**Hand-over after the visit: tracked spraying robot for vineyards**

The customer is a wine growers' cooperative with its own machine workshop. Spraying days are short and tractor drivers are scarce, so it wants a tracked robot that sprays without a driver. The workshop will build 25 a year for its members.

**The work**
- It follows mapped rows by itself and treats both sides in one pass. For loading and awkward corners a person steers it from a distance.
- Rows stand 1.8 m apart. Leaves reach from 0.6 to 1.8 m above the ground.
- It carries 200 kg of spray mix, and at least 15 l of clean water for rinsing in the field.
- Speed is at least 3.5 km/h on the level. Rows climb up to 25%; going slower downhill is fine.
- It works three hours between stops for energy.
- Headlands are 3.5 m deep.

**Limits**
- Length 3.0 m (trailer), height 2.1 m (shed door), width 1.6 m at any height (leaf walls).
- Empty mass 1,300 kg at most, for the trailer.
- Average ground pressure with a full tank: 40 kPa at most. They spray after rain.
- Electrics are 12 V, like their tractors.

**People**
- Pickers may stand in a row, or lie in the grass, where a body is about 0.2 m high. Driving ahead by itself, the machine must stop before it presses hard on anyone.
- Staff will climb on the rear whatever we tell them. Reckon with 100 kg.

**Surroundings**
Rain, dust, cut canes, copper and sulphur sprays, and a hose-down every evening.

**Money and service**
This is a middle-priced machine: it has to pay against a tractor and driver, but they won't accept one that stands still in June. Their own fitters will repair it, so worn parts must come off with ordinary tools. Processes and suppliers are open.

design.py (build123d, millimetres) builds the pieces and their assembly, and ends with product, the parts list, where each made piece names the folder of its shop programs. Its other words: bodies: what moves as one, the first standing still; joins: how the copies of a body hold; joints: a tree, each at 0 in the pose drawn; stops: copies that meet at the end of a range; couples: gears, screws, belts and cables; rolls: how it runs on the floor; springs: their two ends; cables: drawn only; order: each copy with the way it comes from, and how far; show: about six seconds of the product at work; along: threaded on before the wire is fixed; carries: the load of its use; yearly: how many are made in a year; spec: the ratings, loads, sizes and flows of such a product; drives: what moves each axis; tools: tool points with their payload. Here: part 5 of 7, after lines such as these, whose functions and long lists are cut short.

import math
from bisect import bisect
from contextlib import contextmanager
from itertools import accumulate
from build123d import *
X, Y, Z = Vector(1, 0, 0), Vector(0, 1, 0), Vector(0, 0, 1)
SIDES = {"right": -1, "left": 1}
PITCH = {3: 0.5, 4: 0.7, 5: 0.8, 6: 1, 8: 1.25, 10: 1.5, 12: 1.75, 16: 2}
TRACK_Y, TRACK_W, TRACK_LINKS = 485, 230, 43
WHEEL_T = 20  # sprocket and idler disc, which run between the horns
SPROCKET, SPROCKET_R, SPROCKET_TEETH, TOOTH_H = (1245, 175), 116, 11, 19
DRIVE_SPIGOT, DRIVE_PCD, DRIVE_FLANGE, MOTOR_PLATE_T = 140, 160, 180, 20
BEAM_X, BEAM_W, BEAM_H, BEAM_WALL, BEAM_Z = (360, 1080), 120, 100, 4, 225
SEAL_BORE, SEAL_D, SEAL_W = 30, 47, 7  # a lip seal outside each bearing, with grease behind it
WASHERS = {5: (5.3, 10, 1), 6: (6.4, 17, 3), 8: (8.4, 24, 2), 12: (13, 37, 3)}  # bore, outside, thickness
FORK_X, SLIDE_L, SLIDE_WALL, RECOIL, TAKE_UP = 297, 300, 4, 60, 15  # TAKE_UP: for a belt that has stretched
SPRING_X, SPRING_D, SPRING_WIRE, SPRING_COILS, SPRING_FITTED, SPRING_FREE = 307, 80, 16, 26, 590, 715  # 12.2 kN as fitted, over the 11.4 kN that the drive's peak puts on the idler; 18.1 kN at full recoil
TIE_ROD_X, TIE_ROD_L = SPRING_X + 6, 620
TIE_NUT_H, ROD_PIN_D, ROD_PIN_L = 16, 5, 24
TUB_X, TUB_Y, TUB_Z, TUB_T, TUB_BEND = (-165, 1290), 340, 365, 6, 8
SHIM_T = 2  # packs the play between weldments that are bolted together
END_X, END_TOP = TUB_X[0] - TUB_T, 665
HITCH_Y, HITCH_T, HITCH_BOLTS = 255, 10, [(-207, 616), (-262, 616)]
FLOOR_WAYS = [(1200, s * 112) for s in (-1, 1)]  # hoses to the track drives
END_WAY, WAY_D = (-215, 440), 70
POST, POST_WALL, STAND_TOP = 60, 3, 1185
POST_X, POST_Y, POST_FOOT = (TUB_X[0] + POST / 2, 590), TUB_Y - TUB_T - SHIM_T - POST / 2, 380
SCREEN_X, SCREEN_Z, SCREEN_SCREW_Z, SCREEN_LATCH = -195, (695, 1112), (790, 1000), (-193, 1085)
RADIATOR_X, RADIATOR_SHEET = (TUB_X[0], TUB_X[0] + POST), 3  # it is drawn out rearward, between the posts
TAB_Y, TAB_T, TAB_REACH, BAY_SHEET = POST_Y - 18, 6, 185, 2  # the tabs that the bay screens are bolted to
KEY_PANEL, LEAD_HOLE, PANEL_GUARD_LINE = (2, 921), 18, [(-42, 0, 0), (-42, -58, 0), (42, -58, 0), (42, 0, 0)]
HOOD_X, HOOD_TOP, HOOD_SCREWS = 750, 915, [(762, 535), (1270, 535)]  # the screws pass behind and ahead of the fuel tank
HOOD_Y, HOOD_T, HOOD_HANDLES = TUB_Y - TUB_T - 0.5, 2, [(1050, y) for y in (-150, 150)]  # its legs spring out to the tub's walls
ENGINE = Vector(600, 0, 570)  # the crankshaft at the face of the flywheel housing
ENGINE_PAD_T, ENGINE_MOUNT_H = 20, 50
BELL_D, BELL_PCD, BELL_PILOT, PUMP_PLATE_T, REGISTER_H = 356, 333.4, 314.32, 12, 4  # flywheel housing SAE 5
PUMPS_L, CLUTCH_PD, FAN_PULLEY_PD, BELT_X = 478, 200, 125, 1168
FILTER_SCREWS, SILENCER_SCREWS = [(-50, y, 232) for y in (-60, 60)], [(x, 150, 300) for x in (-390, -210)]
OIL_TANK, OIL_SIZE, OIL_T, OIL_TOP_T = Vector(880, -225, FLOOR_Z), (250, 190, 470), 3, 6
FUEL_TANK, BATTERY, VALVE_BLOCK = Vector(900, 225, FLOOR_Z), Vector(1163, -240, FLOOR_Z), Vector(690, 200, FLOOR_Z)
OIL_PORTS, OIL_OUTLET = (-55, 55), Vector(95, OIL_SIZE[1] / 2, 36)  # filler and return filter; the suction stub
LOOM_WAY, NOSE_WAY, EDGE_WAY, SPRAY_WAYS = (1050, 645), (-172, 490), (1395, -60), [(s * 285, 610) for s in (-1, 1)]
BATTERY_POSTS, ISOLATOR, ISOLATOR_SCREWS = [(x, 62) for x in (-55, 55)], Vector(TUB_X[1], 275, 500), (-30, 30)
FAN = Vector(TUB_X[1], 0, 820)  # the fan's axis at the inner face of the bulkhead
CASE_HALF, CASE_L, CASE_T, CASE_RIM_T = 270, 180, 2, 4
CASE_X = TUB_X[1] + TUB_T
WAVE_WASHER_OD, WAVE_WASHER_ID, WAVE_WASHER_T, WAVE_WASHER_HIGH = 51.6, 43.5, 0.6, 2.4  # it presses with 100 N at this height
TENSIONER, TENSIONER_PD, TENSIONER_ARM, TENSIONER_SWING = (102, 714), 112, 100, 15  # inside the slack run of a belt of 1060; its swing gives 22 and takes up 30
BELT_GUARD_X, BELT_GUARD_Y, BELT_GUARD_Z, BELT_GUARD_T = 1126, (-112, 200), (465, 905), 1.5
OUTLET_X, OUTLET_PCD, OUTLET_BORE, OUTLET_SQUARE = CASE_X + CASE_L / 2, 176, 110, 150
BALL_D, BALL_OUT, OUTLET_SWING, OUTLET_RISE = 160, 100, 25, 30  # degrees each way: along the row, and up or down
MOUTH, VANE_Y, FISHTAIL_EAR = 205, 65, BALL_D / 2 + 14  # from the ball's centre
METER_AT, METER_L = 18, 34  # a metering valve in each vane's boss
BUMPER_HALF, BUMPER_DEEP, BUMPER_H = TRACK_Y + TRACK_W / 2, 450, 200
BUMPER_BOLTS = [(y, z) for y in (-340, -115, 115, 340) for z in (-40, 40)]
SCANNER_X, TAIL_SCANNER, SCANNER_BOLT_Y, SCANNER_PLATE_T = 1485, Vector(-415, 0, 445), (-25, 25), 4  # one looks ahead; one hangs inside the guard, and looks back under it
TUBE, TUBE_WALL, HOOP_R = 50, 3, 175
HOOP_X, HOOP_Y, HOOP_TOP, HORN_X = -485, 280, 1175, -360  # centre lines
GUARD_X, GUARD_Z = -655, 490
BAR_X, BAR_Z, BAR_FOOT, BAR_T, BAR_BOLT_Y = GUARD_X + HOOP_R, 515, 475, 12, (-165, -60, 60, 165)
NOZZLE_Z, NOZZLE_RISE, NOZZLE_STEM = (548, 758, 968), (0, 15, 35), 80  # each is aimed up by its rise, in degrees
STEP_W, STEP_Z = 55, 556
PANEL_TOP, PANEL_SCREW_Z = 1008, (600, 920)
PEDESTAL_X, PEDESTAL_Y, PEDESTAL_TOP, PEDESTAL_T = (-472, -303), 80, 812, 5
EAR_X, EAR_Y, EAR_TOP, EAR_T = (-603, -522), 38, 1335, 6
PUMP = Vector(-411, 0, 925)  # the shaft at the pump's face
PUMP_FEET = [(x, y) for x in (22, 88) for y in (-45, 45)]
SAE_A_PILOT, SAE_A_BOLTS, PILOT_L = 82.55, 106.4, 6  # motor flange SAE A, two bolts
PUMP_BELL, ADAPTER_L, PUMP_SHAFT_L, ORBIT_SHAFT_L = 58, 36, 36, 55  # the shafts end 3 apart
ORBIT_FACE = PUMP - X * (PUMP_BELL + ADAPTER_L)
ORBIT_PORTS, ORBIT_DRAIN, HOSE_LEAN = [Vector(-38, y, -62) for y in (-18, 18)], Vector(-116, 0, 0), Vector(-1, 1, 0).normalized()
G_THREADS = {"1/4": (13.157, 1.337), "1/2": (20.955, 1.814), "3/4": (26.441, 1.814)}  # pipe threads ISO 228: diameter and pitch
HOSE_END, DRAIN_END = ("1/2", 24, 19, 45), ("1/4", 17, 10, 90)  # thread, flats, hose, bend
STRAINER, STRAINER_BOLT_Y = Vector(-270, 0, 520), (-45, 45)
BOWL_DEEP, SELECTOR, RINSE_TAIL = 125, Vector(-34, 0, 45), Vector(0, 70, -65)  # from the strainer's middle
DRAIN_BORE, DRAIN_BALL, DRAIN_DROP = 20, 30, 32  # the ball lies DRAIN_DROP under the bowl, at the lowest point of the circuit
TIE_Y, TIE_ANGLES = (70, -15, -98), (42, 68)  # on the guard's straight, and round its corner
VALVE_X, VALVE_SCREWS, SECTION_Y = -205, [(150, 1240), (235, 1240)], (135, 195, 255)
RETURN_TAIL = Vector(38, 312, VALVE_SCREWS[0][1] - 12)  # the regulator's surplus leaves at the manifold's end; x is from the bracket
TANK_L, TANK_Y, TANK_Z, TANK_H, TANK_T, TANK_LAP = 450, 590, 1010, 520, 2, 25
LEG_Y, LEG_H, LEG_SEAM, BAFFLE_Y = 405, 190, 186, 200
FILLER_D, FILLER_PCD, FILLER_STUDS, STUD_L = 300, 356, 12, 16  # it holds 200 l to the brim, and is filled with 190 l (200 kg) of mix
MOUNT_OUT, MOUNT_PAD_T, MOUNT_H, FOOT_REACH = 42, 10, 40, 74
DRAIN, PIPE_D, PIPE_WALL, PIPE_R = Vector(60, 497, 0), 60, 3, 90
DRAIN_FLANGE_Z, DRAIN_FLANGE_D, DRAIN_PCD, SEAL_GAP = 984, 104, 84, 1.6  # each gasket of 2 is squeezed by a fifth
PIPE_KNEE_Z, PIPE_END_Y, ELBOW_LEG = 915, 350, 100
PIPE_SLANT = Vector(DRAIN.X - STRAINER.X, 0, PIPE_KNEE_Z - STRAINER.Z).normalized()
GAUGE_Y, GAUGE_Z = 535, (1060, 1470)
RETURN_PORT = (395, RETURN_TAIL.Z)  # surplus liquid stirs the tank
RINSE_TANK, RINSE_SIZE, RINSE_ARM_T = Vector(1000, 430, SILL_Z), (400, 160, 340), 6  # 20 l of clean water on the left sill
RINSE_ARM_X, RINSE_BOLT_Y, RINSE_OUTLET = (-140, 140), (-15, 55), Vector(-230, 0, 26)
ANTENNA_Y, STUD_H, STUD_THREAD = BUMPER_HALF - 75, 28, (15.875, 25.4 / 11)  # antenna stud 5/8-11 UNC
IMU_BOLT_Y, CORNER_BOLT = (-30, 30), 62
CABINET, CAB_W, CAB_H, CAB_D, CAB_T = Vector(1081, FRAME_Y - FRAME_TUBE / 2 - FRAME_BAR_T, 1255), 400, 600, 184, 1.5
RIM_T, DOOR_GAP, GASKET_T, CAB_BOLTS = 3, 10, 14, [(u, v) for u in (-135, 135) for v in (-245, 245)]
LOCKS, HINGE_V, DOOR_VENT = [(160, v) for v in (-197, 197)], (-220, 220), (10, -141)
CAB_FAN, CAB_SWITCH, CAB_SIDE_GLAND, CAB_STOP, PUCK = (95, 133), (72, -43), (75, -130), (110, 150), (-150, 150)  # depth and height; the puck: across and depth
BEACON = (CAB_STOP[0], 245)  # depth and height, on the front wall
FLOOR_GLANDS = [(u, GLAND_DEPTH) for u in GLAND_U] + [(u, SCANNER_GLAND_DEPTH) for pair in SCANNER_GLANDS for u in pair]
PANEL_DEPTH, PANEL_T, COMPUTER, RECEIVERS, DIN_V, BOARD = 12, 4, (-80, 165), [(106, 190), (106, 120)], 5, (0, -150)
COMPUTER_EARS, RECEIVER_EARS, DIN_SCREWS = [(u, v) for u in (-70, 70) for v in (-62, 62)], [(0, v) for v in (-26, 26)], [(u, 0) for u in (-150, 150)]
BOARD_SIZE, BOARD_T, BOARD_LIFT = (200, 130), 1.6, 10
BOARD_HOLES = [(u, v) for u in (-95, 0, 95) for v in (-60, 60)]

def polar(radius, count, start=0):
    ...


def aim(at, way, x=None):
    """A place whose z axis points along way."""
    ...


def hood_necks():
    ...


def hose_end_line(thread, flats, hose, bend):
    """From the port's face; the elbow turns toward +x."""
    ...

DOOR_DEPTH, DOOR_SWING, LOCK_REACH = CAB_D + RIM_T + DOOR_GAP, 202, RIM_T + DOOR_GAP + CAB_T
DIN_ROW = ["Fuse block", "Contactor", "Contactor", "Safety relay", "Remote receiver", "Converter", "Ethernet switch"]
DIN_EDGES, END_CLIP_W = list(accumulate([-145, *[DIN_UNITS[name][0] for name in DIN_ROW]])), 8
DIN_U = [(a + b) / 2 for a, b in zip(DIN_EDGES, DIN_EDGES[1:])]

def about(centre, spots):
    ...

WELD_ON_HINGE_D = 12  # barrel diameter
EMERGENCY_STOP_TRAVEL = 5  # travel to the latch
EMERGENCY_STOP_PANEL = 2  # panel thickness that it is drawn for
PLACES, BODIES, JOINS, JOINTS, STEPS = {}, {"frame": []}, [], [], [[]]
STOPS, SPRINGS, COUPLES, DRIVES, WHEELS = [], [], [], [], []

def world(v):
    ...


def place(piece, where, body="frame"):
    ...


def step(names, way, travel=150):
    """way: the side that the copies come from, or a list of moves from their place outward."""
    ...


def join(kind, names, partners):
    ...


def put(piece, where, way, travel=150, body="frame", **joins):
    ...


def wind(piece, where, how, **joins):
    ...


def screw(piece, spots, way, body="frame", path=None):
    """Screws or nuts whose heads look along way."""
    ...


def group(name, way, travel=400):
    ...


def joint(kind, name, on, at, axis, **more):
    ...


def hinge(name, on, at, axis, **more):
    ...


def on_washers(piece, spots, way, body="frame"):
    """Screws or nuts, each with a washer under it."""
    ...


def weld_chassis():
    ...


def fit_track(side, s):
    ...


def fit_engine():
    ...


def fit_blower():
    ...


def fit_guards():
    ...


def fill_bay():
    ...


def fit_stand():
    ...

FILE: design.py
def fit_pump_frame():
    step(place("Strainer", Pos(STRAINER)) + place("Selector", aim(STRAINER + SELECTOR, Z, -Y), "selector"), -X)
    hinge("selector", "frame", STRAINER + SELECTOR, -Z, range=[0, 180], holds_by=["Strainer-1", "Selector-1"])
    screw("Bolt M6x16", [(END_X - 10, y, STRAINER.Z + 70) for y in STRAINER_BOLT_Y], -X)
    ball = STRAINER - Z * (BOWL_DEEP + DRAIN_DROP)
    step(place("Drain valve", Pos(ball)) + place("Drain lever", Pos(ball), "drain"), -Z, 60)
    hinge("drain", "frame", ball, Y, range=[0, 90], holds_by=["Drain valve-1", "Drain lever-1"])
    put("Rinse tank", Pos(RINSE_TANK), Y)
    screw("Bolt M8x16", [RINSE_TANK + Vector(x, y) for x in RINSE_ARM_X for y in RINSE_BOLT_Y], -Z)
    with group("pump frame", -X):
        guard = put("Guard", Pos(0, 0, GUARD_Z), Z)
        hoop = put("Hoop", Pos(HOOP_X, 0, 0), Z, weld=guard)
        put("Bar sleeve", [aim((HOOP_X - TUBE / 2, s * HOOP_Y, z), X) for s in (-1, 1) for z in NOZZLE_Z], -X, weld=hoop)
        bar = put("Pedestal bar", Pos(BAR_X, 0, 0), -Z, weld=guard)
        cross = put("Frame cross tube", Pos(HORN_X, 0, BAR_Z), -Z, weld=guard)
        put("Scanner plate", Pos(), -Z, weld=bar + cross)
        cheeks = put("Pedestal cheek", [Pos(0, s * (PEDESTAL_Y - PEDESTAL_T / 2), 0) for s in (-1, 1)], [Z * 10, X * 300], weld=bar + cross)
        put("Pedestal top", Pos(), [Z * 10, X * 300], weld=cheeks)
        ears = put("Link ear", [Pos(0, s * (EAR_Y - EAR_T / 2), 0) for s in (-1, 1)], -X, weld=hoop)
        put("Ear cap", Pos(), Z, weld=ears)
        put("Step", Pos(0, HOOP_Y + TUBE / 2, 0), Y, weld=hoop)
        middle = (HOOP_X + HORN_X) / 2
        for s, cheek in zip((-1, 1), cheeks):
            horn = put("Horn", Pos(HORN_X, s * HOOP_Y, 0) * Rot(0, 0, 90 + 90 * s), Y * s, weld=guard)
            put("Hitch arm", Pos(0, s * (HITCH_Y - HITCH_T / 2), 0), X, weld=horn)
            put("Panel tab", [Pos(middle, s * (HOOP_Y + 13), z) for z in PANEL_SCREW_Z], Y * s, weld=hoop + horn)
            put("Pedestal strap", Pos(0, s * (PEDESTAL_Y + 3), 0), [Y * s * 20, Z * 20, X * 300], weld=[cheek])
        with group("hose bar", -Z):
            hose_bar = put("Hose bar", Pos(BAR_X - TUBE / 2, 0, BAR_Z), Z)
            put("Bar sleeve", [aim((BAR_X, y, BAR_Z), -X) for y in BAR_BOLT_Y], -X, weld=hose_bar)
        screw("Bolt M12x65", [(BAR_X - TUBE, y, BAR_Z) for y in BAR_BOLT_Y], -X, path=[X * -66, Z * 60, X * -200])
        put("Scanner", Pos(TAIL_SCANNER) * Rot(0, 180, 0), -Z)
        screw("Cap screw M6x16", [TAIL_SCANNER + Vector(0, y, SCANNER_PLATE_T) for y in SCANNER_BOLT_Y], Z, path=[Z * 130, X * 300])
        for side, s in SIDES.items():
            with group(f"{side} side panel", Y * s):
                sheet = put("Side panel", Pos(middle, s * (HOOP_Y + 18), 0) * Rot(0, 0, 90 - 90 * s), Z)
                put("Weld stud", [aim((middle, s * (HOOP_Y + 16), z), Y * s) for z in PANEL_SCREW_Z], Y * -s, weld=sheet)
            screw("Nut M5", [(middle, s * (HOOP_Y + 10), z) for z in PANEL_SCREW_Z], Y * -s, path=[Y * (-70 * s), Z * 800])
            for z, rise in zip(NOZZLE_Z, NOZZLE_RISE):
                put("Long nozzle" if s > 0 and z < STEP_Z else "Nozzle", aim((HOOP_X - TUBE / 2, s * HOOP_Y, z), -X, (Y * s).rotate(Axis.X, s * rise)), -X, 90)
            screw("Nozzle nut", [(HOOP_X + TUBE / 2, s * HOOP_Y, z) for z in NOZZLE_Z], X, path=[X * 34, Y * (-60 * s), Z * 20, X * 250])
        step(place("Liquid pump", Pos(PUMP)) + place("Pump crank", Pos(PUMP), "pump"), X, 250)
        screw("Bolt M10x20", [(PUMP.X + x, y, PEDESTAL_TOP - 5) for x, y in PUMP_FEET], -Z)
        put("Pump coupling", aim(PUMP - X * 0.5, -X, Z), -X, body="pump")
        put("Pump adapter", aim(PUMP - X * PUMP_BELL, -X, Y), -X)
        unit = place("Orbit motor", Pos(ORBIT_FACE)) + place("Orbit shaft", Pos(ORBIT_FACE), "pump")
        step(unit, -X)
        screw("Bolt M12x70", [ORBIT_FACE + Vector(-13, y, z) for y, z in polar(SAE_A_BOLTS / 2, 2)], -X)
        put("Hose end", [aim(ORBIT_FACE + port, -Z, HOSE_LEAN) for port in ORBIT_PORTS], -Z, 30)
        put("Drain hose end", aim(ORBIT_FACE + ORBIT_DRAIN, -X, -Z), -X, 30)
    for way in (Y, -Y):
        spots = [Vector(x, 0, z) for x, z in HITCH_BOLTS]
        put("Hitch shim", Pos(way * (HITCH_Y + SHIM_T / 2)), [Z * -130, X * -25, Z * -300])
        screw("Bolt M16x45", [p + way * (HITCH_Y + SHIM_T + HITCH_T) for p in spots], way)
        screw("Nut M16", [p + way * (HITCH_Y - HITCH_T) for p in spots], -way)
    hinge("pump", "frame", PUMP, X)
    DRIVES.append({"joint": "pump", "by": unit, "rated": 50, "peak": 90, "speed": 3300, "brake": False})
    corner = Pos(GUARD_X + HOOP_R, HOOP_R - HOOP_Y, GUARD_Z)
    wind("Cable tie", [Pos(GUARD_X, y, GUARD_Z) for y in TIE_Y] + [corner * Rot(0, 0, a) * Pos(-HOOP_R, 0, 0) for a in TIE_ANGLES], "tied", tie=guard)


def fit_tank():
    foot, base = STAND_TOP + MOUNT_PAD_T + MOUNT_H, Pos(0, 0, TANK_Z)
    mounts = [(x, s * POST_Y) for x in (-MOUNT_OUT, TANK_L + MOUNT_OUT) for s in (-1, 1)]
    screw("Tank mount", [(x, y, foot - MOUNT_H) for x, y in mounts], Z)
    with group("tank", Z, 900):  # TIG welded
        belly = put("Tank belly", base, Z)
        ends = put("Tank rear", base * Pos(TANK_T, 0, 0), -X, weld=belly) + put("Tank end", base * Pos(TANK_L - 2 * TANK_T, 0, 0), X, weld=belly)
        legs = [put(f"{side.title()} leg end", base * Pos(TANK_T, 0, 0), -X, weld=belly + ends[:1]) for side in SIDES]
        put("Baffle", [base * Pos(0, s * BAFFLE_Y, 0) for s in (-1, 1)], Z, 400, weld=belly + ends)
        sides = [name for s, leg in zip((-1, 1), legs) for name in put("Tank side", base * Pos(TANK_L / 2, s * TANK_Y, 0) * Rot(0, 0, 90 + 90 * s), Y * s, weld=belly + ends + leg)]
        with group("tank top", Z):
            top = put("Tank top", base * Pos(TANK_L / 2, 0, TANK_H), Z, weld=ends + sides)
            put("Filler flange", base * Pos(TANK_L / 2, 0, TANK_H - TANK_T), -Z, weld=top)
            put("Weld stud", [aim((TANK_L / 2 + x, y, TANK_Z + TANK_H), -Z) for x, y in polar(FILLER_PCD / 2, FILLER_STUDS)], Z, 30, weld=top)
        for end, x, way in zip(ends, (TANK_T, TANK_L - TANK_T), (-X, X)):
            for s in (-1, 1):
                spot = Pos(x, s * POST_Y, 0) * Rot(0, 0, 90 - 90 * way.X)
                pad = put("Bracket pad", spot * Pos(0, 0, foot - 26), way, weld=[end])
                sole = put("Tank foot", spot * Pos(3, 0, foot), way, weld=pad)
                put("Tank gusset", [spot * Pos(3, k * 32, foot) for k in (-1, 1)], way, weld=pad + sole)
        for s in (-1, 1):
            stub = put("Drain stub", Pos(DRAIN.X, s * DRAIN.Y, DRAIN_FLANGE_Z + 8), -Z, weld=belly)
            put("Drain doubler", base * Pos(0, s * DRAIN.Y, 0), -Z, weld=belly + stub)
            put("Drain flange", Pos(DRAIN.X, s * DRAIN.Y, DRAIN_FLANGE_Z), -Z, weld=stub)
        put("Return stub", aim((TANK_T, *RETURN_PORT), -X), -X, weld=ends[:1])
        put("Level gauge", Pos(TANK_T, GAUGE_Y, 0), -X, weld=ends[:1] + legs[1])  # only its two sockets are welded; the sight tube follows
        filler = Vector(TANK_L / 2, 0, TANK_Z + TANK_H + SEAL_GAP)
        put("Filler gasket", Pos(filler - Z * (SEAL_GAP / 2 + 1)), Z)
        put("Filler ring", Pos(filler), Z, 250)
        on_washers("Nut M5", [filler + Vector(x, y, 5) for x, y in polar(FILLER_PCD / 2, FILLER_STUDS)], Z)
        put("Filler lid", Pos(filler), Z, 40, "filler lid")
        joint("screw", "filler lid", "frame", filler, Z, pitch=6, range=[0, 1080], comes_out=True)
    screw("Bolt M10x20", [(x, y, foot + 4) for x, y in mounts], Z)
    for side, s in SIDES.items():
        out, top = Y * s, Vector(DRAIN.X, s * DRAIN.Y, DRAIN_FLANGE_Z)
        hose = put("Suction hose", aim(STRAINER + out * 85, out), out, 350, press=["Strainer-1"])
        put("Hose clamp", [aim(STRAINER + out * y, out, Z * s) for y in (100, PIPE_END_Y + 12)], out, 330, clamp=hose)
        with group(f"{side} pipe", out, 200):
            pipe = put(f"{side.title()} pipe", Pos(), Z)
            put("Pipe flange", Pos(top - Z * (SEAL_GAP + 6)), Z, weld=pipe)
            elbow = put("Pipe elbow", aim(STRAINER + out * DRAIN.Y, -out, PIPE_SLANT), -PIPE_SLANT, weld=pipe)
        join("press", hose, elbow)
        put("Drain gasket", Pos(top - Z * (SEAL_GAP / 2 + 1)), out)
        for x, y in polar(DRAIN_PCD / 2, 3):
            screw("Bolt M6x16", [top + Vector(x, y, -SEAL_GAP - 6)], -Z, path=[Z * -22, X * math.copysign(45, x), out * 250])


def in_cabinet(u, depth, v):
    return CABINET + Vector(u, -depth, v)


def fit_cabinet():
    def through(piece, nut, spots, way, x=None):
        put(piece, [aim(p, way, x) for p in spots], way, 60)
        screw(nut, [p - way * CAB_T for p in spots], -way)

    at, plate, side, pin_depth = in_cabinet, PANEL_DEPTH + PANEL_T, -CAB_W / 2, CAB_D + RIM_T + 1.5
    pins, stop = [aim(at(side, pin_depth, v), -X, -Y) for v in HINGE_V], at(-side, *CAB_STOP)
    with group("cabinet", -Y):
        body = put("Cabinet body", Pos(CABINET), Z)
        put("Plate spacer", [aim(at(u, CAB_T, v), -Y) for u, v in CAB_BOLTS], -Y, 250, weld=body)
        rim = put("Cabinet rim", Pos(at(0, CAB_D, 0)), -Y, weld=body)
        put("Hinge pin half", pins, -X, weld=rim)
        put("Hinge ring", pins, [Z * 26, X * -50])
        through("Gland", "Lock nut M20", [at(u, depth, -CAB_H / 2) for u, depth in FLOOR_GLANDS], -Z)
        through("Gland", "Lock nut M20", [at(side, *CAB_SIDE_GLAND)], -X)
        through("Mode switch", "Lock nut M12", [at(side, *CAB_SWITCH)], -X, Y)
        through("Radio puck", "Lock nut M12", [at(*PUCK, CAB_H / 2)], Z)
        through("Beacon", "Lock nut M22", [at(-side, *BEACON)], X)
        put("Filter fan", aim(at(side, *CAB_FAN), -X, -Y), -X)
        screw("Cap screw M4x8", [at(side + CAB_T, CAB_FAN[0] + a, CAB_FAN[1] + a) for a in (-30, 30)], X, path=[X * 40, Y * -300])
        with group("mounting plate", -Y):
            put("Mounting plate", Pos(at(0, PANEL_DEPTH, 0)), Z)
            for piece, spots, ears in (("Computer", [COMPUTER], COMPUTER_EARS), ("Receiver", RECEIVERS, RECEIVER_EARS)):
                put(piece, [aim(at(u, plate, v), -Y, X) for u, v in spots], -Y)
                screw("Cap screw M4x8", [at(u, plate + 3, v) for spot in spots for u, v in about(spot, ears)], -Y)
            rail = put("DIN rail", aim(at(0, plate, DIN_V), -Y, X), -Y)
            screw("Button screw M4x6", [at(u, plate + 1, v) for u, v in about((0, DIN_V), DIN_SCREWS)], -Y)
            for piece, u in (("End clip", DIN_EDGES[0] - END_CLIP_W / 2), *zip(DIN_ROW, DIN_U), ("End clip", DIN_EDGES[-1] + END_CLIP_W / 2)):
                put(piece, aim(at(u, plate, DIN_V), -Y, X), X, 320, clamp=rail * (piece == "End clip"))  # slid on from the end
            posts = about(BOARD, BOARD_HOLES)
            screw("Board spacer", [at(u, plate, v) for u, v in posts], -Y)
            put("Driver board", aim(at(BOARD[0], plate + BOARD_LIFT, BOARD[1]), -Y, X), -Y)
            screw("Cap screw M3x6", [at(u, plate + BOARD_LIFT + BOARD_T, v) for u, v in posts], -Y)
        step(place("Stop body", aim(stop, X, Y)) + place("Stop head", aim(stop, X, Y), "emergency stop"), X)
        put("Stop nut", aim(stop + X * (EMERGENCY_STOP_PANEL - CAB_T), X, Y), [X * -70, Y * -300])
        put("Stop contacts", aim(stop, X, Y), [X * -70, Y * -300])
        joint("slide", "emergency stop", "frame", stop, -X, range=[0, EMERGENCY_STOP_TRAVEL])
    screw("Cap screw M8x25", [at(u, plate, v) for u, v in CAB_BOLTS], -Y)
    face, locks = DOOR_DEPTH + CAB_T, ("lower lock", "upper lock")
    hinge("door", "frame", at(side - WELD_ON_HINGE_D / 2, pin_depth, 0), -Z, range=[0, DOOR_SWING], after=dict.fromkeys(locks, 90), lifts_off=True)
    with group("cabinet door", [Z * 26, Y * -150]):
        door = put("Cabinet door", Pos(at(0, face, 0)), Z, body="door")
        put("Hinge socket half", pins, -X, body="door", weld=door)
        put("Door gasket", Pos(at(0, DOOR_DEPTH - GASKET_T, 0)), Y, body="door", glue=door)
        put("Door vent", aim(at(DOOR_VENT[0], face, DOOR_VENT[1]), -Y, X), -Y, body="door")
        screw("Cap screw M4x8", [at(DOOR_VENT[0] + a, DOOR_DEPTH, DOOR_VENT[1] + a) for a in (-30, 30)], Y, "door")
        for lock, (u, v) in zip(locks, LOCKS):
            step(place("Lock body", aim(at(u, face, v), -Y, X), "door") + place("Lock insert", aim(at(u, face, v), -Y, X), lock), -Y)
            screw("Lock nut M20", [at(u, DOOR_DEPTH, v)], Y, "door")
            put("Lock tongue", aim(at(u, face, v), -Y, -Z), Y, 30, lock)
            hinge(lock, "door", at(u, face, v), Y, range=[0, 90])


def close_bay():
    screws = [Vector(x, 0, z) for x, z in HOOD_SCREWS]
    with group("bay hood", Z, 1300):
        hood = put("Bay hood", Pos(), Z)
        put("Hood handle", [Pos(x, y, HOOD_TOP) for x, y in HOOD_HANDLES], Z, weld=hood)
        for way in (Y, -Y):
            put("Clinch nut", [aim(p + way * (HOOD_Y - HOOD_T), -way) for p in screws], -way, 20, press=hood)
        put("Neck grommet", [Pos(p) for p in hood_necks()], Z, 30, snap=hood)
    put("Loom grommet", aim((LOOM_WAY[0], -HOOD_Y, LOOM_WAY[1]), -Y), -Y, 30, snap=hood)
    for way in (Y, -Y):
        screw("Bolt M6x16", [p + way * TUB_Y for p in screws], way)


weld_chassis()
for name, sign in SIDES.items():
    fit_track(name, sign)
fill_bay()
fit_engine()
fit_blower()
fit_guards()
close_bay()
fit_stand()
fit_pump_frame()
fit_tank()
fit_cabinet()


# Pieces

PIECES = {}
S235, S355, STAINLESS, WEAR, C45, SHEET = "mild steel S235", "structural steel S355", "stainless steel 304", "wear steel 450 HB", "steel C45", "steel DC01"
DARK, SLATE, BLACK, WHITE = "#2b2e35 paint", "#4a5466 paint", "#17181b paint", "#e6e6e4 paint"


def made(material, finish, *names, **more):
    for name in names:
        PIECES[name] = {"folder": name.lower().replace(" ", "_"), "material": material, "finish": finish, **more}


def bought(name, what, material, finish, grams, *threads, **more):
    PIECES[name] = {"bought": what, "material": material, "finish": finish, "grams": grams, **({"threads": [t for row in threads for t in row]} if threads else {}), **more}


def stainless(standard):
    return {"bought": f"{standard} stainless", "material": STAINLESS, "finish": "stainless steel"}


def tapped(d, way, depth, *mouths, pitch=None, male=False):
    return [{"male": male, "d": d, "pitch": pitch or PITCH[d], "from": list(Vector(m)), "to": list(Vector(m) + way * depth)} for m in mouths]


def stud(d, length, pitch=None):
    return tapped(d, -Z, length, (0, 0, 0), pitch=pitch, male=True)


def pipe_thread(size, way, depth, *mouths, male=False):
    d, pitch = G_THREADS[size]
    return tapped(d, way, depth, *mouths, pitch=pitch, male=male)


made(S235, DARK, "Tub", "End plate", "Skid", "Bulkhead", "Nose", "Nose rib", "Outrigger", "Belly guard", "Bumper beam", "Engine pad", "Case half", "Cut off", "Case rim", "Case cover", "Inlet ring", "Inlet screen", "Outlet flange", "Cover bracket", "Access cover", "Pivot lug", "Bay screen", "Battery stop", "Frame tie", "Rinse arm")
made(S355, DARK, "Chassis rail", "Tail beam", "Cross beam", "Drive beam", "Bogie stop", "Track beam", "Motor plate", "Roller hanger", "Hanger web", "Carrier bracket", "Beam end")
made(S355, SLATE, "Beam pad", "Bogie plate", "Hitch lug")
made(S235, SLATE, "Frame foot", "Tall frame post", "Short frame post", "Frame leg", "Short rafter", "Long rafter", "Lower frame bar", "Upper frame bar", "Bay hood", "Hood handle", "Oil tank shell", "Oil tank side", "Oil tank top", "Oil tank base", "Oil stub")
made(S235, SLATE, "Stand beam", "Mast cheek", "Stand rail", "Screen post", "Stand post", "Stand gusset", "Stand band", "Post shoe", "Mount pad", "Valve bracket", "Stay lug", "Post sleeve", "Screen tab", "Stop plate")
made(S235, "#d2492f paint", "Lashing eye")
made(S235, "#8f9194 paint", "Beam mouth", "Panel guard")
made(S355, "#8f9194 paint", "Fork back", "Fork slide", "Fork arm", "Spring seat", "Spring guide")
made(C45, DARK, "Roller")
made(C45, "#6d7683 paint", "Idler hub")
made(WEAR, BLACK, "Idler disc", "Sprocket")
made(C45, "zinc steel", "Axle", "Axle spacer", "Long axle spacer", "Pivot pin", "Grease piston", "Tie rod", "Tie nut", "Fan shaft", "Fan hub", "Fan pulley", "Pump coupling")
made(S355, "zinc steel", "Grease barrel", "Spring cup")
made("stainless steel 420", "stainless steel", "Seal sleeve")
made("spring steel", BLACK, "Recoil spring")
made(S235, "zinc steel", "Pump plate", "Battery strap", "Screen stay", "Mounting plate")
made("aluminium 6061-T6", "aluminium", "Fan housing", "Pump adapter", "Antenna stud")
made("aluminium 5052-H32", "aluminium", "Fan disc", "Fan blade", "Fan ring", "Corner plate", "Mast brace")
made("aluminium 6063-T6", "aluminium", "Mast rail", "Mast post")
made(SHEET, "#1d5a32 paint", "Right cover", "Left cover")
made(SHEET, "#26282c paint", "Cover mesh", "Radiator screen", "Belt guard")
made(SHEET, WHITE, "Cabinet body", "Cabinet rim", "Cabinet door")
made(S235, WHITE, "Plate spacer")
made(S235, "galvanised steel", "Guard", "Hoop", "Horn", "Pedestal bar", "Frame cross tube", "Hose bar", "Bar sleeve", "Pedestal cheek", "Pedestal top", "Pedestal strap", "Link ear", "Ear cap", "Step", "Hitch arm", "Panel tab", "Scanner plate")
made(STAINLESS, "stainless steel", "Side panel", "Tank belly", "Tank rear", "Right leg end", "Left leg end", "Tank end", "Tank side", "Tank top", "Filler flange", "Baffle", "Bracket pad", "Tank foot", "Tank gusset", "Drain stub", "Drain doubler", "Return stub", "Drain flange", "Pipe flange", "Right pipe", "Left pipe", "Pipe elbow", "End washer", "Post shim", "Hitch shim")
made("rubber EPDM", "black rubber", "Drain gasket", "Filler gasket")
made("foam", "black foam", "Door gasket")
made("PA12", "black plastic", "Outlet ball", "Fishtail half", "Feed vane")
made("PA12", "#1f52d0 plastic", "Blue hood left", "Blue hood right")
made("FR4", "green", "Driver board")
PIECES["Antenna stud"]["threads"] = tapped(STUD_THREAD[0], Z, 13, (0, 0, STUD_H + 5), pitch=STUD_THREAD[1], male=True)

PIECES["Spring seat"]["threads"] = tapped(16, -Z, 30, (0, 0, SPRING_X - FORK_X + 30))
PIECES["Tie rod"]["threads"] = stud(16, TIE_ROD_L)
PIECES["Tie nut"]["threads"] = tapped(16, Z, TIE_NUT_H, (0, 0, 0))

STANDARDS = {"Bolt": "ISO4017", "Cap screw": "ISO4762", "Button screw": "ISO7380", "Nut": "ISO7040"}
for name in PLACES:
    kind, _, size = name.rpartition(" ")
    if kind in STANDARDS:
        standard, small = f"{STANDARDS[kind]} {size}", int(size[1:].partition("x")[0]) <= 6
        PIECES[name] = stainless(standard) if small else {"bought": standard}
PIECES |= {"Clinch nut": {"bought": "CLINCH M6"}, "Threaded insert": {"bought": "INSERT M6x12"}, "Nozzle nut": stainless("ISO7040 M12"), "Washer M5": stainless("ISO7089 M5")}
for ring, share in (("inner", 0.25), ("outer", 0.75)):
    bought(f"Bearing 6204 {ring}", "sealed ball bearing 6204-2RS C3, 20 x 47 x 14", "bearing steel", "bright steel", round(110 * share))
    bought(f"Bearing NJ204 {ring}", "cylindrical roller bearing NJ 204, 20 x 47 x 14", "bearing steel", "bright steel", round(110 * share))
    bought(f"Bearing 6205 {ring}", "sealed ball bearing 6205-2RS, 25 x 52 x 15", "bearing steel", "bright steel", round(130 * share))
bought("Washer M6", "heavy washer DIN 7349, {} x {} x {}".format(*WASHERS[6]), STAINLESS, "stainless steel", 4.6)
for d, grams in ((8, 6.2), (12, 22)):
    bought(f"Washer M{d}", "large washer ISO 7093, {} x {} x {}".format(*WASHERS[d]), "steel", "zinc steel", grams)

TRAVEL_DRIVE = "hydraulic travel motor 12 cm3, 210 bar, with planetary reducer 25:1, spring brake, face seal and two-channel speed pickup"
DIESEL = "diesel engine, 3 cylinders, 1.6 l, 27 kW at 3000 rpm, with electronic governor on CAN, fuel stop solenoid, starter and alternator 12 V 65 A"
OIL_PUMPS = "tandem swash-plate pump 2 x 11 cm3 with 12 V proportional coils, charge pump 20 bar, gear pump 11 cm3, through shaft and rear foot"
CLUTCH = "electromagnetic clutch 12 V 50 W, 110 Nm, with pulley SPB 200"
ORBIT = "hydraulic orbital motor 50 cm3, flange SAE A, shaft 25 that stands 55 out, key 8 x 7 x 32"
KEY_SWITCH = "engine key switch panel 12 V with lamps and emergency stop button, 2 NC"
STOP_STATION = "control station 68 x 106, IP66, with emergency stop button, 2 NC, and reset button"
TENSIONER_UNIT, TENSIONER_ROLLER = "self-adjusting belt tensioner with torsion spring, arm 100, 350 N", f"belt tension pulley SPB {TENSIONER_PD} on sealed ball bearings"
NOZZLE = "hollow-cone spray nozzle on a swivel body with drip stop and bulkhead stem M12"
TANK_LID = "tank lid 355 with ring, seal, two-way vent valve and basket"
STOP_BUTTON = "emergency stop button 22 mm, 40 mm head, twist release, 2 NC"
DOOR_HINGE, DOOR_LOCK = "weld-on bullet hinge 12 x 60, 30 kg a pair", "quarter-turn cabinet lock M20 with square insert and tongue 30"
BATTERY_SWITCH = "battery isolator switch 12 V 250 A with detent and key"
DIAPHRAGM = "diaphragm pump 70 l/min, 20 bar at 550 rpm, shaft 25, with bell flange SAE A"
SUCTION_STRAINER = "suction strainer with change-over valve (tank, shut, rinse) on detents, two inlets 60, rinse inlet 19 and drain port G3/4"
DRAIN_VALVE = "ball valve G3/4 with hose tail 25, PP with FKM seals, DN 20, 10 bar"
bought("Track", "rubber track belt 230 x 72 x 43 with steel cores", "rubber", "#3b3937 rubber", 44000)
bought("Travel motor", TRAVEL_DRIVE, "cast iron", BLACK, 14000, tapped(10, Z, 20, *[(x, y, -BEAM_W / 2) for x, y in polar(DRIVE_PCD / 2, 8, 22.5)]))
bought("Travel drum", TRAVEL_DRIVE, "cast iron", BLACK, 9000, tapped(10, -Z, 22, *[(x, y, -WHEEL_T / 2) for x, y in polar(DRIVE_PCD / 2, 8)]))
bought("Pivot bush", "flanged plain bush 25 x 28 x 16.5, bronze with PTFE", "phosphor bronze", "bronze", 22)
bought("Wheel seal", f"rotary shaft seal {SEAL_BORE} x {SEAL_D} x {SEAL_W}, type AS, nbr", "rubber", "black rubber", 15.8)
bought("Grease nipple", "grease nipple M10x1, DIN 71412 A, straight", "zinc steel", "zinc steel", 6.1, stud(10, 5.5, 1))
bought("Grease charge", "lithium grease EP2", "grease", "#b9862f plastic", 30)
bought("Rod pin", f"spring pin ISO 8752, {ROD_PIN_D} x {ROD_PIN_L}", "spring steel", "bright steel", 2.4)
PIECES["Piston seal"] = {"bought": "ORING 33.6x3.5"}
bought("Engine", DIESEL, "cast iron", "#3a3f45 paint", 125000, tapped(10, -X, 22, *[(0, y, z) for y, z in polar(BELL_PCD / 2, 8, 22.5)]), tapped(8, -Z, 18, *FILTER_SCREWS, *SILENCER_SCREWS))
bought("Crankshaft", DIESEL, "steel", "bright steel", 35000)
bought("Engine mount", "rubber buffer mount 75 x 50 M12, short stud 18 mm and tapped hole", "rubber NR", "black rubber", 450, stud(12, 18), tapped(12, -Z, 20, (0, 0, ENGINE_MOUNT_H)))
bought("Tank mount", "rubber buffer mount 50 x 40 M10, stud 28 mm and tapped hole", "rubber NR", "black rubber", 170, stud(10, 28), tapped(10, -Z, 20, (0, 0, MOUNT_H)))
bought("Air filter", "engine air cleaner 5 inch with bracket", "PP", "black plastic", 1600)
bought("Silencer", "exhaust silencer with tail pipe, lagged, in a heat shield", "steel", "#55504c paint", 6500)
bought("Radiator", "water radiator and oil cooler with guarded electric fan 12 V 250 W", "aluminium", BLACK, 16000, tapped(6, X, 16, (SCREEN_X + 2, *SCREEN_LATCH)))
bought("Oil pumps", OIL_PUMPS, "cast iron", BLACK, 30000, tapped(8, -X, 14, (PUMP_PLATE_T + PUMPS_L, 0, 112)))
bought("Pump shaft", OIL_PUMPS, "steel", "bright steel", 3200, tapped(10, -X, 30, (PUMP_PLATE_T + PUMPS_L + 88, 0, 0)))
bought("Clutch coil", CLUTCH, "steel", "zinc steel", 2600)
bought("Clutch pulley", CLUTCH, "steel", "zinc steel", 4800)
bought("Fan belt", "cogged wedge belt XPB 1060", "rubber CR", "black rubber", 190)
bought("Tensioner base", TENSIONER_UNIT, "steel", "zinc steel", 1100, tapped(12, -X, 24, (0, 0, 0)))
bought("Tensioner arm", TENSIONER_UNIT, "steel", "zinc steel", 650)
bought("Tensioner spindle", TENSIONER_ROLLER, "steel", "zinc steel", 110, tapped(10, -Z, 24, (0, 0, 22)))
bought("Tensioner wheel", TENSIONER_ROLLER, "steel", "zinc steel", 1100)
bought("Lock washer", "wedge lock washer pair M10, 10.7 x 16.6 x 2.5", STAINLESS, "stainless steel", 2.3)
bought("Wave washer", f"wave spring washer for bearing 6205, {WAVE_WASHER_OD} x {WAVE_WASHER_ID} x {WAVE_WASHER_T}, 100 N", "spring steel", "bright steel", 2.85, flexible=True)
bought("Key", "parallel key DIN6885 A 8 x 7 x 25, steel C45", C45, "bright steel", 10)
bought("Oil filler", "oil filler breather with raised neck and dipstick", "PA6", "black plastic", 260)
bought("Oil filter", "tank-top oil return filter 60 l/min", "aluminium", "aluminium", 700)
bought("Fuel tank", "diesel tank 22 l with filler neck, cap and level sender", "HDPE", "black plastic", 3000)
bought("Valve block", "oil valve block with brake valve on ports of its own, open-centre pump motor valve with flow regulator, and relief valve 140 bar, coils 12 V 20 W", "aluminium", "aluminium", 3200)
bought("Battery", "lead-acid starter battery 12 V 44 Ah", "PP", "black plastic", 12500)
bought("Battery fuse", "battery terminal clip with fuses 250 A, 80 A and 40 A, covered", "PA6", "red plastic", 220)
bought("Engine fuse box", "sealed box 12 V 80 A, IP67, with five fuses and relays for glow plugs, starter, radiator fan and running", "PA6", "black plastic", 650)
bought("Isolator", BATTERY_SWITCH, "PA6", "black plastic", 170, tapped(6, -Z, 12, *[(x, 0, 0) for x in ISOLATOR_SCREWS]))
bought("Isolator key", BATTERY_SWITCH, "PA6", "red plastic", 12)
bought("Scanner", "outdoor safety laser scanner, PL d, 270 degrees, one lead for supply and two safety outputs, one for Ethernet, 12 V 8 W", "aluminium", BLACK, 830, tapped(6, Z, 14, *[(0, y, 0) for y in SCANNER_BOLT_Y]))
bought("Safety edge", f"foam safety bumper switch {2 * BUMPER_HALF:g} x {BUMPER_H}, {BUMPER_DEEP} deep, two channels, on an aluminium rail", "foam", "black rubber", 12000, tapped(8, X, 16, *[(0, y, z) for y, z in BUMPER_BOLTS]))
bought("Key panel", KEY_SWITCH, "PC", "#77797d plastic", 450, tapped(6, Z, 14, (0, -38, 0), (0, 38, 0)))
bought("Panel stop", KEY_SWITCH, "PA6", "red plastic", 16)
bought("Stop station", STOP_STATION, "PC", "yellow plastic", 260)
bought("Station stop", STOP_STATION, "PA6", "red plastic", 16)
bought("Stop body", STOP_BUTTON, "PA6", "black plastic", 14, tapped(22, Z, 12.5, (0, 0, -13), pitch=1.5, male=True))
bought("Stop head", STOP_BUTTON, "PA6", "red plastic", 14)
bought("Stop nut", STOP_BUTTON, "PA6", "grey plastic", 4, tapped(22, Z, 6, (0, 0, -8), pitch=1.5))
bought("Stop contacts", STOP_BUTTON, "PA6", "grey plastic", 28)
bought("Junction box", "sealed distribution box 12 V 20 A, 12 sockets M12, that of the clutch T-coded for 12 A", "PA6", "black plastic", 520)
bought("Spray valves", "sprayer valve manifold with regulator, flow meter, gauge and two section valves 12 V 6 W", "PP", "#b9b3aa plastic", 2600, tapped(8, X, 14, *[(0, y, z) for y, z in VALVE_SCREWS]))
bought("Strainer", SUCTION_STRAINER, "PP", "black plastic", 1500, pipe_thread("3/4", Z, 16, (0, 0, -BOWL_DEEP)))
bought("Selector", SUCTION_STRAINER, "PP", "yellow plastic", 25)
bought("Drain valve", DRAIN_VALVE, "PP", "black plastic", 110, pipe_thread("3/4", Z, 14, (0, 0, DRAIN_DROP), male=True))
bought("Drain lever", DRAIN_VALVE, "PP", "red plastic", 25)
bought("Rinse tank", "clean water tank 20 l with vented cap, hose tail 19, push tap and four inserts M8", "HDPE", "white plastic", 2400, tapped(8, Z, 14, *[(x, y, RINSE_ARM_T) for x in RINSE_ARM_X for y in RINSE_BOLT_Y]))
bought("Suction hose", "suction hose 60 x 70, EPDM", "rubber EPDM", "#57534e rubber", 420)
bought("Hose clamp", "heavy hose clamp 68 to 73", STAINLESS, "stainless steel", 90)
for name, what, grams in (("Nozzle", NOZZLE, 95), ("Long nozzle", f"{NOZZLE}, with extension 75", 150)):
    bought(name, what, STAINLESS, "stainless steel", grams, tapped(12, -Z, 24, (0, 0, 36 - NOZZLE_STEM), male=True))
bought("Metering valve", "drip stop with metering disc 1.0, stud M6 with face seal", STAINLESS, "stainless steel", 38, stud(6, 9))
bought("Rivet nut", "blind rivet nut M6, flat head, sheet 0.5-3, steel", "zinc steel", "zinc steel", 4.3, tapped(6, -Z, 6.5, (0, 0, -7.5)))
bought("Tube plug", "tube end plug or cap, plug for tube 40 x 40 x 1-2.5", "polyethylene", "black plastic", 9)
bought("Weld stud", f"weld stud ISO 13918 PT M5 x {STUD_L}, stainless", STAINLESS, "stainless steel", 2.3, tapped(5, -Z, STUD_L - 1, (0, 0, -1), male=True))
bought("Flange sleeve", "compression limiter, steel sleeve 6.6 x 9 x 7 with collar 16", "steel", "zinc steel", 3)
for name, kind, hole, sheet, grams in (("Hose grommet", "", WAY_D, TUB_T, 12), ("Neck grommet", "", WAY_D, HOOD_T, 8), ("Loom grommet", "slit ", WAY_D, HOOD_T, 8), ("Screen grommet", "", LEAD_HOLE, BAY_SHEET, 2)):
    bought(name, f"{kind}rubber grommet for a {hole} mm hole, {hole} x {hole - 6}, {sheet} mm panel", "rubber", "black rubber", grams, flexible=True)
bought("Cable tie", "cable tie 7.6 x 300", "PA6", "black plastic", 4, flexible=True)
bought("Rail tie", "cable tie 4.8 x 250", "PA6", "black plastic", 2, flexible=True)
bought("Liquid pump", DIAPHRAGM, "aluminium", "#1b2029 paint", 10300, tapped(12, X, 26, *[(-PUMP_BELL, y, z) for y, z in polar(SAE_A_BOLTS / 2, 2)]), tapped(10, Z, 20, *[(x, y, PEDESTAL_TOP - PUMP.Z) for x, y in PUMP_FEET]))
bought("Pump crank", DIAPHRAGM, "steel", "bright steel", 950)
bought("Orbit motor", ORBIT, "cast iron", "#566078 paint", 4800, pipe_thread(HOSE_END[0], Z, 15, *ORBIT_PORTS), pipe_thread(DRAIN_END[0], X, 15, ORBIT_DRAIN))
bought("Orbit shaft", ORBIT, "steel", "bright steel", 690)
for name, (thread, _, hose, bend), grams in (("Hose end", HOSE_END, 210), ("Drain hose end", DRAIN_END, 70)):
    bought(name, f"hydraulic elbow {bend} degrees with adapter G{thread} and ferrule for a hose {hose} across", "steel", "zinc steel", grams, pipe_thread(thread, -Z, 12, (0, 0, 0), male=True))
bought("Level gauge", "sight level gauge 410 with weld-in elbows", STAINLESS, "#7d7060 plastic", 700)
bought("Filler ring", TANK_LID, "PP", "#4a4f63 plastic", 700, tapped(FILLER_D, Z, 16, (0, 0, 0), pitch=6))
bought("Filler lid", TANK_LID, "PP", "#4a4f63 plastic", 900, tapped(FILLER_D, Z, 16, (0, 0, 0), pitch=6, male=True))
bought("Antenna", "GNSS antenna, 150 across, mount 5/8-11", "ASA", "#f1efe6 plastic", 400, tapped(STUD_THREAD[0], Z, 21, (0, 0, 0), pitch=STUD_THREAD[1]))
bought("Inertial unit", "inertial measuring unit 12 V 2 W, IP67", "aluminium", "#d9d5d0 paint", 350, tapped(6, Z, 16, *[(0, y, 0) for y in IMU_BOLT_Y]))
bought("Rail cap", "end cap for profile 40 x 40", "PA6", "black plastic", 9)
bought("Hinge pin half", DOOR_HINGE, S235, WHITE, 31.8)
bought("Hinge socket half", DOOR_HINGE, S235, WHITE, 18.6)
bought("Hinge ring", DOOR_HINGE, "brass", "brass", 0.63)
bought("Lock body", DOOR_LOCK, "zinc", "black paint", 28, stud(20, 14, 1.5))
bought("Lock insert", DOOR_LOCK, "zinc", "black paint", 19)
bought("Lock tongue", DOOR_LOCK, "steel", "zinc steel", 12)
bought("End clip", "end clamp, a screwed clip for top-hat rail TS 35", "PA6", "grey plastic", 9)
bought("Gland", "cable gland M20 x 1.5, cable 7 to 13 mm, nylon, IP68", "PA6", "light grey plastic", 13, stud(20, 9, 1.5))
for d, pitch in ((12, 1), (20, 1.5), (22, 1.5)):
    bought(f"Lock nut M{d}", f"hex lock nut M{d}x{pitch}", "PA6", "light grey plastic", 3, tapped(d, Z, 4, (0, 0, 0), pitch=pitch))
bought("Wing screw M6x12", "wing screw M6 x 12", "steel", "black plastic", 14, stud(6, 12))
bought("Mode switch", "selector switch, manual or automatic, 12 mm", "PA6", "black plastic", 25, stud(12, 10, 1))
bought("Radio puck", "twin antenna for WLAN and remote control, puck, M12", "ASA", "white plastic", 45, stud(12, 12, 1))
bought("Beacon", "amber flashing beacon with sounder 103 dB, 12 V 1 W, IP65, for a 22 mm panel hole", "PC", "#f0921e plastic", 90, stud(22, 16, 1.5))
bought("Filter fan", "filter fan 76 x 76, 12 V 2 W", "ABS", "#24262a plastic", 120, tapped(4, Z, 9, (-30, -30, 0), (30, 30, 0)))
bought("Door vent", "outlet filter 76 x 76", "ABS", "#24262a plastic", 50, tapped(4, Z, 9, (-30, -30, 0), (30, 30, 0)))
bought("Computer", "fanless navigation computer with CAN, 12 V 45 W", "aluminium", BLACK, 1500)
bought("Receiver", "RTK satellite receiver 12 V 3 W", "aluminium", "#b3322a paint", 140)
bought("DIN rail", "top-hat rail TS 35 x 7.5, 320 long", "steel", "zinc steel", 110)
bought("Fuse block", "fuse and earth terminals for a DIN rail, 8 ways", "PA6", "grey plastic", 180)
bought("Contactor", "DC contactor 40 A with mirror contact, coil 12 V", "PA6", "light grey plastic", 380)
bought("Safety relay", "programmable two-channel safety relay 12 V, 20 inputs, 4 outputs", "PA6", "yellow plastic", 300)
bought("Remote receiver", "radio remote control 12 V 3 W with two-channel radio stop and CAN, with its hand transmitter", "PA6", "yellow plastic", 200)
bought("Converter", "vehicle DC converter 6 to 34 V in, 12 V 100 W out", "PA6", "#2d5fa8 plastic", 420)
bought("Ethernet switch", "Ethernet switch with WLAN, 5 ports, 12 V 5 W", "aluminium", BLACK, 300)
bought("Board spacer", "hexagon standoff M3 x 10, male and female", "brass", "brass", 2, stud(3, 5), tapped(3, -Z, 7, (0, 0, BOARD_LIFT)))


# Hoses and cables
# Their tees, clips and hidden end fittings are left off

CABLES = []
HOSE, WIRE, LIVE, DUSTY_HOSE = "black rubber", "black plastic", "red plastic", "#77726a rubber"
UNDER_GUARD = BELT_GUARD_Z[0] - 13  # the height at which hoses and cables pass the belt
ENGINE_LOOM = ENGINE + Vector(-190, -150, 150)  # the engine's plugs


def cable(d, finish, *corners, on="frame", last=0):
    """A run through the corners, each rounded as far as its straights allow; its last marks move with the body that it ends on."""
    p = [Vector(c) for c in corners]
    ways = [(b - a).normalized() for a, b in zip(p, p[1:])]
    room = [(b - a).length / (1 if k in (0, len(ways) - 1) else 2) for k, (a, b) in enumerate(zip(p, p[1:]))]
    marks = [(p[0], ways[0])]
    for corner, before, after, *legs in zip(p[1:], ways, ways[1:], room, room[1:]):
        leg = min(*legs, 30 + 3 * d)
        marks += [(corner - before * leg, before), (corner + after * leg, after)]
    marks = [mark for mark, (onward, _) in zip(marks, [*marks[1:], (p[-1], None)]) if (onward - mark[0]).length > 2] + [(p[-1], ways[-1])]
    CABLES.append({"d": d, "finish": finish, "through": [[on if k >= len(marks) - last else "frame", world(at), world(way)] for k, (at, way) in enumerate(marks)]})


def under_guard(off):
    """A hose's way through the ties, off outside the guard's centre line."""
    z, r = GUARD_Z - TUBE / 2 - 9.8, (HOOP_R + off) / math.cos(math.pi / 16)
    return [(GUARD_X - off, 96, z), *[(BAR_X + x, HOOP_R - HOOP_Y + y, z) for x, y in polar(r, 16, 180 + 180 / 16)[:4]]]


def track_motor(s):
    """The face with the ports."""
    return Vector(SPROCKET[0], s * (TRACK_Y - 205), SPROCKET[1])


def lay_oil_hoses():
    def ferrule(port, way, lean, end):
        """A hose's first two corners, out of its fitting on the pump's motor."""
        knee, mouth = ((aim(ORBIT_FACE + port, way, lean) * Pos(p)).position for p in hose_end_line(*end)[1:])
        return mouth, mouth + (mouth - knee) * 0.8

    pumps, way_y, way_z = ENGINE.X + PUMP_PLATE_T, *END_WAY
    stub, valves, cooler = OIL_TANK + OIL_OUTLET + Y * 34, VALVE_BLOCK, RADIATOR_X[1] + 3
    oil_filter = OIL_TANK + Vector(OIL_PORTS[1], 0, OIL_SIZE[2] + 26)
    cable(34, HOSE, stub, (stub.X, 0, stub.Z), (pumps + 390, 10, ENGINE.Z - 75))  # suction
    cable(16, HOSE, (pumps + 385, 38, ENGINE.Z - 73), (pumps + 385, 38, 440), (pumps + 280, 60, 440), (valves.X + 20, 70, 440), valves + Vector(20, -48, 69))  # gear pump to valves
    for y, z in ((-37, -30), (0, 40)):  # the brake valve takes charge pressure, and vents into the pumps' case
        port = valves + Vector(31, y, 85)
        cable(8, HOSE, port, (port.X, port.Y, ENGINE.Z + z), (port.X, 60, ENGINE.Z + z))
    for s, x in ((-1, pumps + 127), (1, pumps + 272)):  # two lines to each track drive, one that lifts its brake and one that drains its case
        (hole_x, hole_y), motor = FLOOR_WAYS[s > 0], track_motor(s)
        for k in (-1, 1):
            z, down = 565 - 22 * k, (hole_x - 12 * k, hole_y - 10 * s)
            cable(16, HOSE, (x + 30 * k, s * 60, z), (x + 30 * k, s * 112, z), (1010, s * 112, z - 10), (1070, s * (129 + 9 * k), UNDER_GUARD), (*down, UNDER_GUARD), (*down, 290), motor + Vector(-22 * k, -s * 110, 0), motor - X * (22 * k))
        down, lane = (hole_x + 9, hole_y + 13 * s), 100 + 8 * s
        cable(8, HOSE, valves + Vector(-20 + 10 * s, -48, 30), (valves.X - 20 + 10 * s, lane, 401), (800, lane, 378), (930, s * 26, 377), (1140, s * 26, 378), (1145, s * 152, 415), (*down, 412), (*down, 290), motor + Vector(0, -s * 70, 26), motor + Z * 26)
        down = (hole_x + 23, hole_y)
        cable(8, HOSE, motor + Vector(25, 0, 26), motor + Vector(25, -s * 60, 26), (*down, 290), (*down, 425), (1195, s * 144, 430), (1045, s * 142, 425), (1045, s * 118, 612), (pumps + 320, s * 118, 620), (pumps + 320, s * 60, 620))
    cable(12, HOSE, (pumps + 335, -25, ENGINE.Z + 76), (pumps + 335, -25, 760), (oil_filter.X + 70, -140, oil_filter.Z + 8), (oil_filter.X + 75, oil_filter.Y, oil_filter.Z), oil_filter + X * 29)  # the pumps' case drain
    for k, port in zip((-1, 1), ORBIT_PORTS):  # to the pump's motor and back
        drop = [*ferrule(port, -Z, HOSE_LEAN, HOSE_END), (-555 - 16 * k, 180 + 12 * k, 610), (-570 - 11 * k, 176 + 12 * k, 456)]
        inside = [(-340, -275 - 10 * k, 452), (END_X - 60, way_y - 11 * k, way_z), (END_X + 70, way_y - 11 * k, way_z), (30, -294 - 11 * k, 410), (480, -294 - 11 * k, 410), (550 + 6 * k, -235 - 12 * k, 425), (668 + 11 * k, -225 - 11 * k, 392), (668 + 11 * k, 25, 383), (668 + 11 * k, 105, 440), valves + Vector(11 * k - 22, -48, 69)]
        cable(19, DUSTY_HOSE, *drop, *under_guard(10 * k), *inside)
    cable(10, HOSE, *ferrule(ORBIT_DRAIN, -X, -Z, DRAIN_END), (-640, 30, 640), (-575, 60, 560), (-570, 50, 455), (-500, -90, 455), (-380, -170, 445), (END_X - 60, way_y, way_z - 21), (END_X + 70, way_y, way_z - 21), (30, -160, 384), (540, -150, 379), (625, -150, 400), (700, -135, 560), (720, -160, 760), (740, -150, 870), (oil_filter.X, -150, oil_filter.Z), oil_filter + Y * 29)
    cable(16, HOSE, valves + Vector(0, 48, 65), valves + Vector(0, 110, 65), (680, 300, 560), (640, 240, 620), (330, 235, 690), (0, 235, 760), (cooler + 55, 228, 780), (cooler, 228, 780))  # return, through the cooler and the filter
    cable(16, HOSE, (cooler, -228, 780), (cooler + 80, -228, 780), (300, -240, 850), (660, -235, 870), (760, -312, 872), (oil_filter.X, -312, oil_filter.Z), oil_filter - Y * 29)


def lay_engine_hoses():
    x = RADIATOR_X[1] + 45
    cable(26, HOSE, (x, -190, 1085), (x + 90, -190, 1085), (x + 90, -40, 915), ENGINE + Vector(-480, -40, 345))
    cable(26, HOSE, (x, 190, 696), (x + 80, 190, 696), (x + 80, 10, 660), ENGINE + Vector(-535, 0, 155))
    for k in (0, 1):  # fuel and its return
        cable(8, HOSE, FUEL_TANK + Vector(-128, -50, 450 + 12 * k), (720, 175, 821 + 12 * k), (660, -170, 770 + 10 * k), (470, -175, 765 + 10 * k), ENGINE + Vector(-190, -175, 195 + 10 * k))
    cable(40, HOSE, ENGINE + Vector(-45, -110, 317), ENGINE + Vector(-150, -120, 320))


def lay_spray_hoses():
    ring, z, x = PUMP + X * 132, VALVE_SCREWS[0][1] - 12, VALVE_X + 93
    cable(38, HOSE, STRAINER + Z * 94, STRAINER + Z * 150, ring - Z * 170, ring - Z * 114)
    rinse, inlet = RINSE_TANK + RINSE_OUTLET, STRAINER + RINSE_TAIL
    cable(25, HOSE, rinse, rinse - X * 90, (670, TUB_Y + 14, 480), (-225, TUB_Y + 14, 480), (-245, 240, 380), (inlet.X, inlet.Y, 380), inlet)  # rinse water, clipped along the tub's wall
    cable(24, HOSE, ring + Z * 114, ring + Z * 175, (-225, 55, 1160), (VALVE_X + 27, 60, z - 15))
    surplus = RETURN_TAIL + X * (VALVE_X + 5)
    cable(24, HOSE, surplus, (surplus.X, *RETURN_PORT), (TANK_T - 24, *RETURN_PORT))  # its bend gives as the tank sways on its mounts
    for (side, s), y, way in zip(SIDES.items(), SECTION_Y[1:], SPRAY_WAYS):  # each section feeds a row of nozzles and an outlet's two vanes
        tee, tail, outlet = Vector(-20, s * 160, 1140), HOOP_X - TUBE / 2 + NOZZLE_STEM, f"{side} outlet"
        riser, mouth = Vector(tail + 28, s * 215, 1010), Vector(OUTLET_X - METER_AT - METER_L, s * (CASE_HALF + BALL_OUT + MOUTH + 10), FAN.Z)
        cable(12, HOSE, (x, y, z), (x + 45, y, z), *([(x + 50, y - 45, 1165), (x + 50, -100, 1165)] if s < 0 else [(x + 70, y - 50, 1160)]), tee)
        cable(10, HOSE, tee, tee - X * 30, (-90, tee.Y, 1118.5), (-275, tee.Y, 1118.5), (riser.X, s * 190, 1085), riser, (riser.X, riser.Y, NOZZLE_Z[0]))
        for height in NOZZLE_Z:
            cable(8, HOSE, (riser.X, riser.Y, height), (riser.X, s * HOOP_Y, height), (tail, s * HOOP_Y, height))
        bay = [tee, (200, s * 90, tee.Z), (560, s * 90, 1100), (675, s * 90, 1030), (722, s * 100, 890), (1040, s * 100, 890), (1110, s * 305, 880), (1190, s * 308, 700), (1200, *way), (CASE_X + 50, *way)]
        cable(12, HOSE, *bay, (1340, s * 440, 590), (1290, s * 540, 640), (1285, s * 500, FAN.Z), mouth - X * 40, on=outlet, last=2)  # with a slack loop
        for k in (-1, 1):
            cable(8, HOSE, mouth - X * 40, mouth + Vector(-40, 0, k * VANE_Y), mouth + Z * (k * VANE_Y), on=outlet, last=4)
